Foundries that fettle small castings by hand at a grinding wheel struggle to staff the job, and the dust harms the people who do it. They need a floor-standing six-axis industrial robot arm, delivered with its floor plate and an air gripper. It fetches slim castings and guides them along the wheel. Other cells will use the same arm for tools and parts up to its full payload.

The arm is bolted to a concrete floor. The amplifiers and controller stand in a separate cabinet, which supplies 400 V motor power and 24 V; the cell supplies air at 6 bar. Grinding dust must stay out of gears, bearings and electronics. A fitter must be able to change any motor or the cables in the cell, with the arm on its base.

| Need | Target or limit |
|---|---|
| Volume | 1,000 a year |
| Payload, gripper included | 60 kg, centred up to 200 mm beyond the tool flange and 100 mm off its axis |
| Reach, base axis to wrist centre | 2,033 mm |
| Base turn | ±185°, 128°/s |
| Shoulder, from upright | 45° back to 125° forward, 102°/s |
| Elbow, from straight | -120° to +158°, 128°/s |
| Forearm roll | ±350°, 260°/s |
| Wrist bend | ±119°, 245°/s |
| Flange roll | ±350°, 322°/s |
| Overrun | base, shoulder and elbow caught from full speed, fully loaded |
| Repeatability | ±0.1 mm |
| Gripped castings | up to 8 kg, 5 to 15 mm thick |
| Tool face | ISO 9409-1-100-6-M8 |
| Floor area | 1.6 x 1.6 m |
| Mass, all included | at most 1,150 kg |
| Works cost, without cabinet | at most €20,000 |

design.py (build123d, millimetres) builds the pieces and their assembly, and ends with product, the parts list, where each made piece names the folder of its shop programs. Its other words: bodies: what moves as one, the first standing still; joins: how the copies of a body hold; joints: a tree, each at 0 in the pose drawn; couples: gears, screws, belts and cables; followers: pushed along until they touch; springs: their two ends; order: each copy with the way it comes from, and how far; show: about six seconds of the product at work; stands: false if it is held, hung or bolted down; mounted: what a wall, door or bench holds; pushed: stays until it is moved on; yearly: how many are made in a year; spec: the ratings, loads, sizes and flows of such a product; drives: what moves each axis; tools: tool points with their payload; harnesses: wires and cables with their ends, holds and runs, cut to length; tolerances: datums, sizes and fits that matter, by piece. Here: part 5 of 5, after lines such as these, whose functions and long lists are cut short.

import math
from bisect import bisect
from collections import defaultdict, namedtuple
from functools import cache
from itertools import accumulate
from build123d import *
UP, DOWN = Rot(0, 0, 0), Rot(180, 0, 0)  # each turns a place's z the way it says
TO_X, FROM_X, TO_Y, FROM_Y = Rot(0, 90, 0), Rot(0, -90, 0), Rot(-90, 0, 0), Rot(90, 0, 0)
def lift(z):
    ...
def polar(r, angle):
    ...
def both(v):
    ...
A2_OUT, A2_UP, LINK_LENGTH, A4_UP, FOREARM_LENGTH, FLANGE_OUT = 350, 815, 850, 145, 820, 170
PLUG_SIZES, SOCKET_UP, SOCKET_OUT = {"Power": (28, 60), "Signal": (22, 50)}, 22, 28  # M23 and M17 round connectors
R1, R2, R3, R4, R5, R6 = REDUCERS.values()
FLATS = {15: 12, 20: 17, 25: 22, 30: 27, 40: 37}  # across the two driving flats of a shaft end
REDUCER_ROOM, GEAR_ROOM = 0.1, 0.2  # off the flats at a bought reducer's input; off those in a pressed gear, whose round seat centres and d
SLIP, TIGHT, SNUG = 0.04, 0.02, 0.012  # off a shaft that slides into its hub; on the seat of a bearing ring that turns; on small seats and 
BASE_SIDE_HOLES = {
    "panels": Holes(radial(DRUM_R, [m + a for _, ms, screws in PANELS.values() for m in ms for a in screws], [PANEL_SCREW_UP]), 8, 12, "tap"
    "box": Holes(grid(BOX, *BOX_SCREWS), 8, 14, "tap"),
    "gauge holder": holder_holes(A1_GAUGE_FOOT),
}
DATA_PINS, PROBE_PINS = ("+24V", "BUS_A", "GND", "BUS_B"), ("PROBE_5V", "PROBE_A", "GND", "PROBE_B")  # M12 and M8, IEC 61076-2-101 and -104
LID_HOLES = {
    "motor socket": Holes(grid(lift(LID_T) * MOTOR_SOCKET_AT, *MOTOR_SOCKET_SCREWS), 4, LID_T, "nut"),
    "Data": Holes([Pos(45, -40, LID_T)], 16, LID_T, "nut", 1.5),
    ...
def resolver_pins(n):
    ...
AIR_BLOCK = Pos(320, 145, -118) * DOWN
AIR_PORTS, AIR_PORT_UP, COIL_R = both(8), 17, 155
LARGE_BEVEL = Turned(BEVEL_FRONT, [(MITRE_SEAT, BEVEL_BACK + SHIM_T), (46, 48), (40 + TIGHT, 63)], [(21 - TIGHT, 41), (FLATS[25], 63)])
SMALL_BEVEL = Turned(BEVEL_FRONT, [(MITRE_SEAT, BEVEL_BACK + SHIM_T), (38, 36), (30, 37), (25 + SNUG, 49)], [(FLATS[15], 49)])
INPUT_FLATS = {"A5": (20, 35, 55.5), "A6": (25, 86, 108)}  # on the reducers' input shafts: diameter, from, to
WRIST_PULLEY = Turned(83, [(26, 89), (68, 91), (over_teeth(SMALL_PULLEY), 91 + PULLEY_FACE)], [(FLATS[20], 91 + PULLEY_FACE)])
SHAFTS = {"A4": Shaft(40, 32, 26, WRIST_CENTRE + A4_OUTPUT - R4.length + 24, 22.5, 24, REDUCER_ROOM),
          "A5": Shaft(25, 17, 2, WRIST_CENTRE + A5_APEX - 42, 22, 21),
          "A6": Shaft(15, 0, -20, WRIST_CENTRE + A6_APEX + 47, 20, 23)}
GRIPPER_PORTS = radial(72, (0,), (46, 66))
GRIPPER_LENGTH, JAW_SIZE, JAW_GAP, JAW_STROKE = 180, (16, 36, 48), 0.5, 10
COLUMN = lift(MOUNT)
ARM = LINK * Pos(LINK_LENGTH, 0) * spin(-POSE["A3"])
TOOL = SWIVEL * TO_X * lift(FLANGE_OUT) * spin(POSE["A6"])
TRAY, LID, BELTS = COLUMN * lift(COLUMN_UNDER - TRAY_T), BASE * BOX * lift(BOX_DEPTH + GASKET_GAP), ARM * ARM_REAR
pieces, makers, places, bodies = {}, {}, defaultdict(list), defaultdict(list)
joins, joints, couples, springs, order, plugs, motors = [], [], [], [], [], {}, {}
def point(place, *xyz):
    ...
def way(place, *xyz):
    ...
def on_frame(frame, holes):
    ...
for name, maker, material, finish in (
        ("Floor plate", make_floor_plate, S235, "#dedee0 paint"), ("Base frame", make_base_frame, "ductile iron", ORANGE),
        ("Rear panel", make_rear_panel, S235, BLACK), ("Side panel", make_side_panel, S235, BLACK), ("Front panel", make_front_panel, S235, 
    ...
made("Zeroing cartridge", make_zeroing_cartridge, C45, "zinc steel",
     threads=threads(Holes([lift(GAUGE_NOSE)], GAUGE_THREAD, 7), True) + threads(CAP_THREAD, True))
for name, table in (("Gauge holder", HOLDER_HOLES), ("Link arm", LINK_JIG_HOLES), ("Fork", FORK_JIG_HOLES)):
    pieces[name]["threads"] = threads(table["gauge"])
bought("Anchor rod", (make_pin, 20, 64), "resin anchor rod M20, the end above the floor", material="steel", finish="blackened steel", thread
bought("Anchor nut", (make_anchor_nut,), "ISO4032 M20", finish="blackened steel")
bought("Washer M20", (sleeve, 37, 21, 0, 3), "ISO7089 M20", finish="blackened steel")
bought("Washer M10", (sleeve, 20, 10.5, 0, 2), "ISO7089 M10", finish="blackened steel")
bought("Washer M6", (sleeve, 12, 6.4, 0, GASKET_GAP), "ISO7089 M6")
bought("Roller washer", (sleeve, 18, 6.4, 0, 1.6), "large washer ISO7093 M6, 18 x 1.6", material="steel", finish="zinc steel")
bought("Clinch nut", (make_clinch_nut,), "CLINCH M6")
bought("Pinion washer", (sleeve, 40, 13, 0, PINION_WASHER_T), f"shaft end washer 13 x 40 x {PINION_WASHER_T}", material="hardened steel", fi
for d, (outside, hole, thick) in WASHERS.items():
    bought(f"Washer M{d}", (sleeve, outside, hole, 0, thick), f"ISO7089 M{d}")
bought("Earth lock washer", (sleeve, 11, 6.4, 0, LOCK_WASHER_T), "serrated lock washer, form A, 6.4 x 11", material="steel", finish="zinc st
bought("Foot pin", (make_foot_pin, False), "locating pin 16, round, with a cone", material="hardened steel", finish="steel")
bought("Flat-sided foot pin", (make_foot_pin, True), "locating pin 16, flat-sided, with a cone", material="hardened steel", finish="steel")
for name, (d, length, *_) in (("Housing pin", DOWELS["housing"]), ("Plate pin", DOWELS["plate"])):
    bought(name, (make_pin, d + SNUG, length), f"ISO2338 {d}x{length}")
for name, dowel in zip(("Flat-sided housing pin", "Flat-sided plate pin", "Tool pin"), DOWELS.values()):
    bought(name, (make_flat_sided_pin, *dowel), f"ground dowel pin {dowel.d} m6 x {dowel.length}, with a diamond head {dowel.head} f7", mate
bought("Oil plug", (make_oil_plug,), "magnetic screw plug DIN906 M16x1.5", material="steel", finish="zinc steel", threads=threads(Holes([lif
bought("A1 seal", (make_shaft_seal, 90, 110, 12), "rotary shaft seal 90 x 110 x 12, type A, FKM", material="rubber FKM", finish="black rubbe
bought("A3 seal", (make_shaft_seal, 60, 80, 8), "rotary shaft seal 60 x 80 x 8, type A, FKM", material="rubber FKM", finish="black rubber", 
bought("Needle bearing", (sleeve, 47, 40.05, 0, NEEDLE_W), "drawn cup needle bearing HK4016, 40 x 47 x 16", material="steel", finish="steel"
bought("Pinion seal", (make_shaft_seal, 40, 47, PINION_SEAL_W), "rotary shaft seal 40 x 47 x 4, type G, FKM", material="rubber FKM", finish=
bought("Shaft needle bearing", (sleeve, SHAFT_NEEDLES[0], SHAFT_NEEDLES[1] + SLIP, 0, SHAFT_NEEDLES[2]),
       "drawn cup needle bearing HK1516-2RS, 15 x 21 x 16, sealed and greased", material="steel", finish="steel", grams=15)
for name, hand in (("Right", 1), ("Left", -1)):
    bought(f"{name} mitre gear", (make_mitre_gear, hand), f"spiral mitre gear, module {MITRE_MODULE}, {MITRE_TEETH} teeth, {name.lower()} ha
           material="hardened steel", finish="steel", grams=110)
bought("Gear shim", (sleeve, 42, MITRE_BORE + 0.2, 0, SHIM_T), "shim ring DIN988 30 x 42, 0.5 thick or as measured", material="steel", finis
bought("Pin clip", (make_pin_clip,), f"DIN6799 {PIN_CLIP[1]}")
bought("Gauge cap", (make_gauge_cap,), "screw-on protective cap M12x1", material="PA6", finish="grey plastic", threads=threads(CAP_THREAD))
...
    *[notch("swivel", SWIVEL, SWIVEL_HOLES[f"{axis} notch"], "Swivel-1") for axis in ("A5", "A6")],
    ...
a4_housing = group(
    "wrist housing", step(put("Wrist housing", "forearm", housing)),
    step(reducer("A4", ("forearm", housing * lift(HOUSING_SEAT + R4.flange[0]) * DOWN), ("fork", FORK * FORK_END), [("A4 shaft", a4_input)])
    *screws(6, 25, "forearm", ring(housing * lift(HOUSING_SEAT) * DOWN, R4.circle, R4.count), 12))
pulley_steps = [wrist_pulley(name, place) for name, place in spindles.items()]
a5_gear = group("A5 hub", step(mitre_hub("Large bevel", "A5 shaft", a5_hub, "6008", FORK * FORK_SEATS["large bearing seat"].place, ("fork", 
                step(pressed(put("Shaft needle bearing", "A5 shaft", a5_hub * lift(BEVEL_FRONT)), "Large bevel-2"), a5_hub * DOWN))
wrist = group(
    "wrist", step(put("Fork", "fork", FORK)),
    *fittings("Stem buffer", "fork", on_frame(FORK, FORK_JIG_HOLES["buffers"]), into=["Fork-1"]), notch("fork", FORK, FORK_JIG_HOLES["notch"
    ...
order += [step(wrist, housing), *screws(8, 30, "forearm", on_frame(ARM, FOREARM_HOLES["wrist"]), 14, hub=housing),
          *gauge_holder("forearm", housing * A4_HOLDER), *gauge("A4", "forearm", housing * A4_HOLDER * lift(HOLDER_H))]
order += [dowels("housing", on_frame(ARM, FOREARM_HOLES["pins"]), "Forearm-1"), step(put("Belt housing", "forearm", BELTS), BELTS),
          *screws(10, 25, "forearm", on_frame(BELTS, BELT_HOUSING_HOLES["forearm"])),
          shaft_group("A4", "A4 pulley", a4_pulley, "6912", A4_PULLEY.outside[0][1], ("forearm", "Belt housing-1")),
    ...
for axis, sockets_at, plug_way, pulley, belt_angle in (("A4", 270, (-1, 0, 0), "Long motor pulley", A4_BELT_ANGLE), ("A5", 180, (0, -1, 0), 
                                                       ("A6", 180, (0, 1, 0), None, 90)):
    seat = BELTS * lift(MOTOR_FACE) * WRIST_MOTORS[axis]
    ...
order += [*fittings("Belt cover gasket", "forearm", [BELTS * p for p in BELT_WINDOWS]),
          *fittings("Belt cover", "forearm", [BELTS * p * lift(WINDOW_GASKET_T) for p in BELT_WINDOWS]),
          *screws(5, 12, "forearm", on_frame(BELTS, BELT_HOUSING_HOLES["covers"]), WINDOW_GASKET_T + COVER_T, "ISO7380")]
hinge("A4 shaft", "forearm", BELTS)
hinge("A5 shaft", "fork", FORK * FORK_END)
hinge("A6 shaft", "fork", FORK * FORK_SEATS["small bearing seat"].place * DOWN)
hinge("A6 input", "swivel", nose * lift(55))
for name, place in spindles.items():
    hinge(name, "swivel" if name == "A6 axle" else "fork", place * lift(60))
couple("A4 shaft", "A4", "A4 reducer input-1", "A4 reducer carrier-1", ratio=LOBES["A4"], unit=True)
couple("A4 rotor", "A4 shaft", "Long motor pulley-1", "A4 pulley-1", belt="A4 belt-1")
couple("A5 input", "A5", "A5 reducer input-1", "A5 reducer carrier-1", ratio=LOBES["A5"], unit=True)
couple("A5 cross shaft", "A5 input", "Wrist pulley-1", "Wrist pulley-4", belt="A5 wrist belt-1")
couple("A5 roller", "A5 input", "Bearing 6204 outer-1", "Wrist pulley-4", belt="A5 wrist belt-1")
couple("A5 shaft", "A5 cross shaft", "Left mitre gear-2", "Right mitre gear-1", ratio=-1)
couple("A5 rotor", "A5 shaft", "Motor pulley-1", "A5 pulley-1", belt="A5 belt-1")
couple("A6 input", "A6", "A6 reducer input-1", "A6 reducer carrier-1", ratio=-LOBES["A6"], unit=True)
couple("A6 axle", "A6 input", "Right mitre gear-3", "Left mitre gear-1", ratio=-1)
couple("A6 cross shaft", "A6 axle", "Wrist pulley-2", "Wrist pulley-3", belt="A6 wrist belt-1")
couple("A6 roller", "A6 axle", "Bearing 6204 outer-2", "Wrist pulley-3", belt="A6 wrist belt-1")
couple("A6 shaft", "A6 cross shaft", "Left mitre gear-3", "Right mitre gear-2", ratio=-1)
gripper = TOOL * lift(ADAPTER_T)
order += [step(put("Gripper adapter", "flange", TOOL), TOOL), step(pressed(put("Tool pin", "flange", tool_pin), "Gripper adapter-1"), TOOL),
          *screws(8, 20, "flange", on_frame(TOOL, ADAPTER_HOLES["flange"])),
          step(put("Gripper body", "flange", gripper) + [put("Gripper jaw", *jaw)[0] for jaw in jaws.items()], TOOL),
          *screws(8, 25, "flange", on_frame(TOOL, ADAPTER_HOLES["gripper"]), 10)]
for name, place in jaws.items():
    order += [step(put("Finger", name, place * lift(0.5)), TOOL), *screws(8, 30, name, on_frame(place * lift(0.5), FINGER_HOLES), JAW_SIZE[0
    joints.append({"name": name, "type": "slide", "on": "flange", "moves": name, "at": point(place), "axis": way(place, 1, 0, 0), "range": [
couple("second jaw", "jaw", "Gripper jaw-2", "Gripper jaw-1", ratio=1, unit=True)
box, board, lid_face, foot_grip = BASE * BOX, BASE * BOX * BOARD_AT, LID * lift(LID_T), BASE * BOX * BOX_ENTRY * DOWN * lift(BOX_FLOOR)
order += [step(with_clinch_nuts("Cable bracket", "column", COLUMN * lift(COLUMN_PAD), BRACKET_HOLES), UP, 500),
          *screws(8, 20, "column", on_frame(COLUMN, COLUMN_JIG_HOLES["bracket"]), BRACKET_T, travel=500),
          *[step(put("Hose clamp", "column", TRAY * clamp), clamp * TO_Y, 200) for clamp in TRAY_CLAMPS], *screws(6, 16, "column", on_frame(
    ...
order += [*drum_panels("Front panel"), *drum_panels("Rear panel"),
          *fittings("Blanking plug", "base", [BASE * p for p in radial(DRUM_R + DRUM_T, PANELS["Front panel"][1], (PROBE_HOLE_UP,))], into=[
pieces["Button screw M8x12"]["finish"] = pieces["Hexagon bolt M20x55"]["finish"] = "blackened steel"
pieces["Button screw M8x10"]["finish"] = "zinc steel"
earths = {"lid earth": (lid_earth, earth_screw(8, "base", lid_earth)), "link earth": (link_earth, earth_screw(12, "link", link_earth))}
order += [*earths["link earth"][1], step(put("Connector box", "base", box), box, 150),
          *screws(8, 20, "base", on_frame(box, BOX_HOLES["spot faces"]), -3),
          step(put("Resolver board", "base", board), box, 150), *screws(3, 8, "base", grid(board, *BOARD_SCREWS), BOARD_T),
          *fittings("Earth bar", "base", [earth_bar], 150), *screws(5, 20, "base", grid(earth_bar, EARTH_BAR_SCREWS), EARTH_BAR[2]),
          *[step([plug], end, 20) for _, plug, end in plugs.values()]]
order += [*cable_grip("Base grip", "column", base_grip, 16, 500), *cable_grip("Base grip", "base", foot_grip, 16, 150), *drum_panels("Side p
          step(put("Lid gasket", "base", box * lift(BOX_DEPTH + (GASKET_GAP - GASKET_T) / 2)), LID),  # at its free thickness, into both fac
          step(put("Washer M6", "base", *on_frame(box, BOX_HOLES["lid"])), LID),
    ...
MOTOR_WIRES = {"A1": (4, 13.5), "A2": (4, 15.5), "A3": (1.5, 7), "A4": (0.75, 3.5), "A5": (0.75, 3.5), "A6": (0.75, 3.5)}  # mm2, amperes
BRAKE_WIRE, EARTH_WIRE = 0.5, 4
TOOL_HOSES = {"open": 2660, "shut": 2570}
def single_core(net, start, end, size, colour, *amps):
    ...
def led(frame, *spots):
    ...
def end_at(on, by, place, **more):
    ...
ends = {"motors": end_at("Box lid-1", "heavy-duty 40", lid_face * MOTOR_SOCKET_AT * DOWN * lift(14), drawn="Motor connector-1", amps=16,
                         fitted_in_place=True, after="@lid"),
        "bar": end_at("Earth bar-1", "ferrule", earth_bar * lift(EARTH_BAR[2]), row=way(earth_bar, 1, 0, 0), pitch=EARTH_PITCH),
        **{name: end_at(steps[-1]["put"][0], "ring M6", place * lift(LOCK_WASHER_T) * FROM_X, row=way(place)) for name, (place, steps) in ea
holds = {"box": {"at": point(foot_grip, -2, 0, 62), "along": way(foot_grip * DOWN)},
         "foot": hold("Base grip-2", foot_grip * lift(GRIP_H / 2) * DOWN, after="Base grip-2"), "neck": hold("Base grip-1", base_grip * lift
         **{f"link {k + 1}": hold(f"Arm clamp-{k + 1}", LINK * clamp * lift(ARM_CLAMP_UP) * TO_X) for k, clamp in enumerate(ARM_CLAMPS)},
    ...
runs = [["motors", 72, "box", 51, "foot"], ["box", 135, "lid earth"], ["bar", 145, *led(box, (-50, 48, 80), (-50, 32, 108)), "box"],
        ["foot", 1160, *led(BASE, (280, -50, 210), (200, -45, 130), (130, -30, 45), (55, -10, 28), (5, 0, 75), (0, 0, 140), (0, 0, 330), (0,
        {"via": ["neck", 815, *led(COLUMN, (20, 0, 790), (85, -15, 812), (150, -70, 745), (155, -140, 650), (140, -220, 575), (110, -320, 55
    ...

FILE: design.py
LEADS = {  # the hold that a motor's two cables leave from, and for each its length and its way
    "A1": ("neck", COLUMN, (475, (-30, -5, 790), (-110, -50, 795), (-160, -170, 755), (-145, -255, 746)),
           (465, (-20, -5, 800), (-105, -60, 825), (-145, -170, 820), (-125, -262, 819))),
    "A2": ("neck", COLUMN, (760, (-25, 10, 785), (-90, 55, 785), (-170, 105, 720), (-260, 120, 698.5), (-320, 120, 705), (-365, 130, 800), (-350, 190, 915)),
           (805, (-20, 10, 795), (-90, 55, 800), (-170, 105, 735), (-260, 120, 709), (-340, 120, 715), (-425, 150, 810), (-420, 210, 920))),
    "A3": ("elbow", ARM, (490, (-95, -25, -215), (-125, 60, -275), (-132, 160, -288), (-88, 212, -288)),
           (485, (-90, -35, -230), (-110, 40, -330), (-112, 150, -351), (-75, 188, -351))),
    "A4": ("clip", ARM, (305, (-275, -40, -250), (-270, -60, -320), (-305, -35, -365)), (280, (-290, -45, -240), (-325, -65, -310), (-355, -35, -350))),
    "A5": ("clip", ARM, (295, (-285, -55, -215), (-315, -130, -185), (-335, -155, -135)), (300, (-295, -45, -215), (-350, -115, -180), (-375, -138, -130))),
    "A6": ("clip", ARM, (515, (-280, -25, -190), (-285, 10, -125), (-270, 120, -112), (-262, 240, -104), (-303, 282, -100)),
           (490, (-295, -25, -190), (-305, 10, -128), (-300, 120, -125), (-320, 235, -135), (-355, 262, -122))),
}
cables, wires = [], [single_core("PE", f"bar.{way_in}", end, EARTH_WIRE, "green-yellow") for way_in, end in enumerate(("link earth.1", "lid earth.1", "motors.PE"), 7)]
for n, (axis, (start, frame, *leads)) in enumerate(LEADS.items(), 1):
    size, amps = MOTOR_WIRES[axis]
    for kind, by, (length, *spots) in zip(PLUG_SIZES, ("M23 6", "M17 9"), leads):
        socket, plug, mouth = plugs[axis, kind]
        ends[f"{axis} {kind}"] = end_at(socket, by, mouth, drawn=plug, keyed="by the lead's length", fitted_in_place=True)
        runs.append({"via": [start, length, *led(frame, *spots), f"{axis} {kind}"], "cover": "sleeve"})
    ends[f"J{n}"] = {"board": "Resolver board-1", "ref": f"J{n}", "keyed": "numbered sleeves"}
    in_row = (n - 1) % 3
    runs.append([f"J{n}", 180 + 20 * in_row, *led(box, (8 + 14 * in_row, 30 if n < 4 else -30, 115)), "box"])
    cores = [(f"U{n}", 1, size, "black", amps), (f"V{n}", 2, size, "brown", amps), (f"W{n}", 6, size, "grey", amps),
             (f"BRAKE{n}+", 4, BRAKE_WIRE, "red", 1), (f"BRAKE{n}-", 5, BRAKE_WIRE, "blue", 1)]
    wires += [single_core(net, f"motors.{k}", f"{axis} Power.{pin}", *rest) for k, (net, pin, *rest) in enumerate(cores, 5 * n - 4)]
    wires.append(single_core("PE", f"bar.{n}", f"{axis} Power.3", size, "green-yellow"))
    colours = ("white", "brown", "green", "yellow", "grey", "pink", "blue", "red", "screen")
    cables.append({"kind": "4x2x0.14 screened robot cable", "from": f"J{n}", "to": f"{axis} Signal",
                   "cores": [[net, str(pin), str(pin), colour, 0.02] for pin, (net, colour) in enumerate(zip(resolver_pins(n), colours), 1)]})
harnesses = [{"name": "Arm", "after": "Signal plug-6", "ends": ends, "holds": holds, "runs": runs, "cables": cables, "wires": wires}]
for k, (name, y, inlet, port) in enumerate(zip(TOOL_HOSES, AIR_PORTS, on_frame(LID, LID_HOLES["air"]), GRIPPER_PORTS)):
    union = ARM * AIR_BLOCK * Pos(0, y, AIR_PORT_UP)
    ends[f"{name} inlet"] = end_at(f"Air inlet-{k + 1}", "fitting", inlet * DOWN * lift(12))
    ends[f"{name} union"] = end_at("Air block-1", "fitting", union * FROM_X * lift(22))
    runs += [[f"{name} inlet", 145, "foot"], ["elbow", 625, *led(ARM, (-80, 5, -190), (-65 + y, 120, -155), (5, 180 - y, -135), (150, 178 - y, -135)), f"{name} union"]]
    cables.append({"kind": "black PU hose 8x6", "d": 8, "from": f"{name} inlet", "to": f"{name} union"})
    coil = [(425 + 12 * k + turned / 3.6, A4_UP + polar(COIL_R, turned)[1], -20 - polar(COIL_R, turned)[0]) for turned in range(30, 721, 45)]
    harnesses.append({"name": f"Tool hose, {name}", "cables": [{"kind": "blue PU hose 8x5", "d": 8, "from": "union", "to": "gripper"}],
                      "ends": {"union": end_at("Air block-1", "fitting", union * TO_X * lift(22)), "gripper": end_at("Gripper body-1", "fitting", gripper * port)},
                      "runs": [["union", TOOL_HOSES[name], *led(ARM, *coil, (720, 270, -190), (850, 310, -230 - 20 * k), (915, 265, -236 - 20 * k)), "gripper"]]})
for k, (name, nets) in enumerate((("Data", DATA_PINS), ("Probe", PROBE_PINS))):
    socket = on_frame(LID, LID_HOLES[name])[0] * DOWN * lift(12)
    harnesses.append({"name": name, "after": "Signal plug-6", "runs": [{"via": ["board", 190, "socket"], "cover": "twisted"}],
                      "ends": {"board": {"board": "Resolver board-1", "ref": f"J{7 + k}"}, "socket": end_at(f"{name} socket-1", "lead", socket, row=way(LID, 1, 0, 0), pitch=2.5)},
                      "wires": [[net, f"board.{pin}", f"socket.{pin}", f"AWG24 {colour}", 0.2] for pin, (net, colour) in enumerate(zip(nets, ("brown", "white", "blue", "black")), 1)]})


def copies(name):
    maker, *sizes = makers[name]
    shape = maker(*sizes)
    return [place * shape for place in places[name]]


if __name__ == "__main__":
    assembly = Compound(children=[
        *copies("Floor plate"),  # Floor plate
        *copies("Base frame"),  # Base frame
        *copies("Rear panel"),  # Rear panel
        *copies("Side panel"),  # Side panel
        *copies("Front panel"),  # Front panel
        *copies("Seam strap"),  # Seam strap
        *copies("Connector box"),  # Connector box
        *copies("Box lid"),  # Box lid
        *copies("Lid gasket"),  # Lid gasket
        *copies("Resolver board"),  # Resolver board
        *copies("A1 guide tube"),  # A1 guide tube
        *copies("Trailing stop"),  # Trailing stop
        *copies("Stop guide"),  # Stop guide
        *copies("Column"),  # Column
        *copies("Hose tray"),  # Hose tray
        *copies("Hose guard"),  # Hose guard
        *copies("Cable bracket"),  # Cable bracket
        *copies("A1 wheel"),  # A1 wheel
        *copies("A1 pinion"),  # A1 pinion
        *copies("A2 pinion"),  # A2 pinion
        *copies("Link arm"),  # Link arm
        *copies("Shoulder cover"),  # Shoulder cover
        *copies("Elbow cover"),  # Elbow cover
        *copies("A3 guide tube"),  # A3 guide tube
        *copies("Forearm"),  # Forearm
        *copies("A3 wheel"),  # A3 wheel
        *copies("A3 pinion"),  # A3 pinion
        *copies("Belt housing"),  # Belt housing
        *copies("Motor plate"),  # Motor plate
        *copies("Motor pulley"),  # Motor pulley
        *copies("A4 pulley"),  # A4 pulley
        *copies("A5 pulley"),  # A5 pulley
        *copies("Coupling"),  # Coupling
        *copies("A4 shaft"),  # A4 shaft
        *copies("A5 shaft"),  # A5 shaft
        *copies("A6 shaft"),  # A6 shaft
        *copies("Wrist housing"),  # Wrist housing
        *copies("Fork"),  # Fork
        *copies("Side cover"),  # Side cover
        *copies("Swivel"),  # Swivel
        *copies("Bearing cartridge"),  # Bearing cartridge
        *copies("Bevel shaft"),  # Bevel shaft
        *copies("Large bevel"),  # Large bevel
        *copies("Small bevel"),  # Small bevel
        *copies("Wrist pulley"),  # Wrist pulley
        *copies("Pulley disc"),  # Pulley disc
        *copies("Bearing retainer"),  # Bearing retainer
        *copies("Tool flange"),  # Tool flange
        *copies("Gripper adapter"),  # Gripper adapter
        *copies("Finger"),  # Finger
        *copies("Bearing spacer"),  # Bearing spacer
        *copies("Roller eccentric"),  # Roller eccentric
        *copies("Long motor pulley"),  # Long motor pulley
        *copies("Belt cover"),  # Belt cover
        *copies("Cartridge shim"),  # Cartridge shim
        *copies("Gauge holder"),  # Gauge holder
        *copies("Zeroing pin"),  # Zeroing pin
        *copies("Zeroing notch"),  # Zeroing notch
        *copies("Zeroing spring"),  # Zeroing spring
        *copies("Zeroing cartridge"),  # Zeroing cartridge
        *copies("Anchor rod"),  # Anchor rod
        *copies("Anchor nut"),  # Anchor nut
        *copies("Washer M20"),  # Washer M20
        *copies("Washer M10"),  # Washer M10
        *copies("Washer M6"),  # Washer M6
        *copies("Roller washer"),  # Roller washer
        *copies("Clinch nut"),  # Clinch nut
        *copies("Pinion washer"),  # Pinion washer
        *copies("Washer M12"),  # Washer M12
        *copies("Washer M16"),  # Washer M16
        *copies("Earth lock washer"),  # Earth lock washer
        *copies("Foot pin"),  # Foot pin
        *copies("Flat-sided foot pin"),  # Flat-sided foot pin
        *copies("Housing pin"),  # Housing pin
        *copies("Plate pin"),  # Plate pin
        *copies("Flat-sided housing pin"),  # Flat-sided housing pin
        *copies("Flat-sided plate pin"),  # Flat-sided plate pin
        *copies("Tool pin"),  # Tool pin
        *copies("Oil plug"),  # Oil plug
        *copies("A1 seal"),  # A1 seal
        *copies("A3 seal"),  # A3 seal
        *copies("Needle bearing"),  # Needle bearing
        *copies("Pinion seal"),  # Pinion seal
        *copies("Shaft needle bearing"),  # Shaft needle bearing
        *copies("Right mitre gear"),  # Right mitre gear
        *copies("Left mitre gear"),  # Left mitre gear
        *copies("Gear shim"),  # Gear shim
        *copies("Pin clip"),  # Pin clip
        *copies("Gauge cap"),  # Gauge cap
        *copies("Blanking plug"),  # Blanking plug
        *copies("A1 buffer"),  # A1 buffer
        *copies("A2 buffer"),  # A2 buffer
        *copies("A3 buffer"),  # A3 buffer
        *copies("Cover ring"),  # Cover ring
        *copies("Belt cover gasket"),  # Belt cover gasket
        *copies("Stem buffer"),  # Stem buffer
        *copies("Cable bush"),  # Cable bush
        *copies("Hose clamp"),  # Hose clamp
        *copies("Arm clamp"),  # Arm clamp
        *copies("Earth bar"),  # Earth bar
        *copies("Cable clip"),  # Cable clip
        *copies("Base grip"),  # Base grip
        *copies("Hose grip"),  # Hose grip
        *copies("Arm grip"),  # Arm grip
        *copies("Power socket"),  # Power socket
        *copies("Power plug"),  # Power plug
        *copies("Signal socket"),  # Signal socket
        *copies("Signal plug"),  # Signal plug
        *copies("Motor connector"),  # Motor connector
        *copies("Data socket"),  # Data socket
        *copies("Probe socket"),  # Probe socket
        *copies("Air inlet"),  # Air inlet
        *copies("Air block"),  # Air block
        *copies("Gripper body"),  # Gripper body
        *copies("Gripper jaw"),  # Gripper jaw
        *copies("A1 reducer case"),  # A1 reducer case
        *copies("A1 reducer carrier"),  # A1 reducer carrier
        *copies("A1 reducer bearing"),  # A1 reducer bearing
        *copies("A1 reducer input"),  # A1 reducer input
        *copies("O-ring 335"),  # O-ring 335
        *copies("O-ring 170"),  # O-ring 170
        *copies("Cap screw M6x20"),  # Cap screw M6x20
        *copies("Cap screw M12x55"),  # Cap screw M12x55
        *copies("Cap screw M8x30"),  # Cap screw M8x30
        *copies("Button screw M10x25"),  # Button screw M10x25
        *copies("Cap screw M16x45"),  # Cap screw M16x45
        *copies("Countersunk screw M5x30"),  # Countersunk screw M5x30
        *copies("Hexagon bolt M20x55"),  # Hexagon bolt M20x55
        *copies("Large motor case"),  # Large motor case
        *copies("Large motor rotor"),  # Large motor rotor
        *copies("Large motor stator"),  # Large motor stator
        *copies("Large motor brake"),  # Large motor brake
        *copies("Large motor resolver"),  # Large motor resolver
        *copies("Large motor bearing"),  # Large motor bearing
        *copies("O-ring 177"),  # O-ring 177
        *copies("Cap screw M12x30"),  # Cap screw M12x30
        *copies("Cap screw M12x40"),  # Cap screw M12x40
        *copies("A2 reducer case"),  # A2 reducer case
        *copies("A2 reducer carrier"),  # A2 reducer carrier
        *copies("A2 reducer bearing"),  # A2 reducer bearing
        *copies("A2 reducer input"),  # A2 reducer input
        *copies("O-ring 280"),  # O-ring 280
        *copies("O-ring 105"),  # O-ring 105
        *copies("Button screw M8x25"),  # Button screw M8x25
        *copies("Shoulder motor case"),  # Shoulder motor case
        *copies("Shoulder motor rotor"),  # Shoulder motor rotor
        *copies("Shoulder motor stator"),  # Shoulder motor stator
        *copies("Shoulder motor brake"),  # Shoulder motor brake
        *copies("Shoulder motor resolver"),  # Shoulder motor resolver
        *copies("Shoulder motor bearing"),  # Shoulder motor bearing
        *copies("Cap screw M12x130"),  # Cap screw M12x130
        *copies("Cap screw M12x35"),  # Cap screw M12x35
        *copies("Cap screw M16x50"),  # Cap screw M16x50
        *copies("Cap screw M12x16"),  # Cap screw M12x16
        *copies("A3 reducer case"),  # A3 reducer case
        *copies("A3 reducer carrier"),  # A3 reducer carrier
        *copies("A3 reducer bearing"),  # A3 reducer bearing
        *copies("A3 reducer input"),  # A3 reducer input
        *copies("O-ring 195"),  # O-ring 195
        *copies("Elbow motor case"),  # Elbow motor case
        *copies("Elbow motor rotor"),  # Elbow motor rotor
        *copies("Elbow motor stator"),  # Elbow motor stator
        *copies("Elbow motor brake"),  # Elbow motor brake
        *copies("Elbow motor resolver"),  # Elbow motor resolver
        *copies("Elbow motor bearing"),  # Elbow motor bearing
        *copies("Set screw M6x6"),  # Set screw M6x6
        *copies("Cap screw M10x40"),  # Cap screw M10x40
        *copies("Cap screw M10x35"),  # Cap screw M10x35
        *copies("Cap screw M12x45"),  # Cap screw M12x45
        *copies("Bearing 6008 inner"),  # Bearing 6008 inner
        *copies("Bearing 6008 outer"),  # Bearing 6008 outer
        *copies("Cap screw M5x12"),  # Cap screw M5x12
        *copies("A6 reducer case"),  # A6 reducer case
        *copies("A6 reducer carrier"),  # A6 reducer carrier
        *copies("A6 reducer bearing"),  # A6 reducer bearing
        *copies("A6 reducer input"),  # A6 reducer input
        *copies("Cap screw M5x20"),  # Cap screw M5x20
        *copies("Cap screw M8x16"),  # Cap screw M8x16
        *copies("Bearing 6813 inner"),  # Bearing 6813 inner
        *copies("Bearing 6813 outer"),  # Bearing 6813 outer
        *copies("A4 reducer case"),  # A4 reducer case
        *copies("A4 reducer carrier"),  # A4 reducer carrier
        *copies("A4 reducer bearing"),  # A4 reducer bearing
        *copies("A4 reducer input"),  # A4 reducer input
        *copies("Cap screw M6x25"),  # Cap screw M6x25
        *copies("Button screw M6x12"),  # Button screw M6x12
        *copies("Bearing 6005 inner"),  # Bearing 6005 inner
        *copies("Bearing 6005 outer"),  # Bearing 6005 outer
        *copies("Cap screw M8x80"),  # Cap screw M8x80
        *copies("A5 reducer case"),  # A5 reducer case
        *copies("A5 reducer carrier"),  # A5 reducer carrier
        *copies("A5 reducer bearing"),  # A5 reducer bearing
        *copies("A5 reducer input"),  # A5 reducer input
        *copies("Cap screw M5x16"),  # Cap screw M5x16
        *copies("Cap screw M6x45"),  # Cap screw M6x45
        *copies("Bearing 6004 inner"),  # Bearing 6004 inner
        *copies("Bearing 6004 outer"),  # Bearing 6004 outer
        *copies("A5 wrist belt"),  # A5 wrist belt
        *copies("A6 wrist belt"),  # A6 wrist belt
        *copies("Bearing 6204 inner"),  # Bearing 6204 inner
        *copies("Bearing 6204 outer"),  # Bearing 6204 outer
        *copies("Button screw M6x40"),  # Button screw M6x40
        *copies("Cap screw M10x25"),  # Cap screw M10x25
        *copies("Bearing 6912 inner"),  # Bearing 6912 inner
        *copies("Bearing 6912 outer"),  # Bearing 6912 outer
        *copies("A4 belt"),  # A4 belt
        *copies("Bearing 6809 inner"),  # Bearing 6809 inner
        *copies("Bearing 6809 outer"),  # Bearing 6809 outer
        *copies("A5 belt"),  # A5 belt
        *copies("Bearing 6806 inner"),  # Bearing 6806 inner
        *copies("Bearing 6806 outer"),  # Bearing 6806 outer
        *copies("Wrist motor case"),  # Wrist motor case
        *copies("Wrist motor rotor"),  # Wrist motor rotor
        *copies("Wrist motor stator"),  # Wrist motor stator
        *copies("Wrist motor brake"),  # Wrist motor brake
        *copies("Wrist motor resolver"),  # Wrist motor resolver
        *copies("Wrist motor bearing"),  # Wrist motor bearing
        *copies("Button screw M5x12"),  # Button screw M5x12
        *copies("Cap screw M8x20"),  # Cap screw M8x20
        *copies("Cap screw M8x25"),  # Cap screw M8x25
        *copies("Button screw M8x30"),  # Button screw M8x30
        *copies("Cap screw M6x16"),  # Cap screw M6x16
        *copies("Button screw M8x10"),  # Button screw M8x10
        *copies("Button screw M8x12"),  # Button screw M8x12
        *copies("Cap screw M6x8"),  # Cap screw M6x8
        *copies("Cap screw M6x12"),  # Cap screw M6x12
        *copies("Cap screw M3x8"),  # Cap screw M3x8
        *copies("Cap screw M4x10"),  # Cap screw M4x10
    ])

RATINGS = {"A1": (3100, 4500, 128), "A2": (4390, 6000, 102), "A3": (1400, 2300, 128), "A4": (260, 500, 260), "A5": (260, 500, 245), "A6": (120, 240, 322)}
# The driving flats that slide into each other are gauged; the reducers are ordered with theirs to size
MILLED_BAND, BROACHED_BAND, ORDERED_BAND = 0.018, 0.01, 0.045

GAUGED_FLATS = {  # across, z, plus or minus
    **{f"{axis} shaft": (FLATS[s.d] - s.room, s.end - s.front_flats / 2, MILLED_BAND) for axis, s in SHAFTS.items()},
    "Bevel shaft": (FLATS[20] - SLIP, WRIST_PULLEY.outside[1][1], MILLED_BAND),
    "Large bevel": (FLATS[25], LARGE_BEVEL.outside[1][1], BROACHED_BAND),
    "Small bevel": (FLATS[15], SMALL_BEVEL.outside[1][1], BROACHED_BAND),
    "Wrist pulley": (FLATS[20], WRIST_PULLEY.outside[1][1], BROACHED_BAND),
    "A4 reducer input": (FLATS[40], R4.length - SHAFTS["A4"].front_flats / 2, ORDERED_BAND),
    **{f"{axis} reducer input": (FLATS[d] - REDUCER_ROOM, (start + end) / 2, ORDERED_BAND) for axis, (d, start, end) in INPUT_FLATS.items()},
}
product = {
    "name": "Six-axis industrial robot arm, 60 kg",
    "yearly": 1000,
    "pieces": pieces,
    "bodies": dict(bodies),
    "joins": joins,
    "joints": joints,
    "couples": couples,
    "followers": [{"joint": "trailing stop", "between": ["Trailing stop-1", "A1 buffer-1", "A1 buffer-2"], "pushed": True}],
    "springs": springs,
    # the motor of A6 turns with A5 as well as with A4
    "drives": [*({"joint": axis, "by": motors[axis], "rated": rated, "peak": peak, "speed": speed, "brake": True,
                  **({"with": "A4"} if axis in ("A5", "A6") else {})} for axis, (rated, peak, speed) in RATINGS.items()),
               {"joint": "jaw", "by": ["Gripper body-1", "Gripper jaw-1"], "rated": 1200, "peak": 1200, "speed": 60}],
    "tools": [{"on": "Tool flange-1", "at": point(TOOL), "payload_kg": 60}],
    "tolerances": {name: {"features": [{"at": [0, y, z], "place": band} for y in both(across / 2)]} for name, (across, z, band) in GAUGED_FLATS.items()},
    "harnesses": harnesses,
    "order": order,
    "show": [
        {"move": {"A1": 55, "A2": 28, "A3": -28, "A4": -90, "A5": -43, "A6": 45, "jaw": JAW_STROKE - JAW_GAP}, "seconds": 1.6},
        {"move": {"jaw": 0}, "seconds": 0.4},
        {"move": {"A1": 20, "A2": -10, "A3": -40, "A4": -45, "A5": -25, "A6": 0}, "seconds": 1.2},
        {"move": {"A1": -12, "A2": 8, "A3": -8, "A4": 0, "A5": -15}, "seconds": 1.2},
        {"move": {"A1": -6, "A5": 10, "A6": -160}, "seconds": 1},
        {"move": dict.fromkeys(AXES, 0), "seconds": 1},
    ],
    "stands": False,
    "mounted": plate + [f"Anchor rod-{k + 1}" for k in range(len(anchors))],
    "spec": {"grams": 665000 + 260000 + 6000},  # robot, floor plate, gripper
}
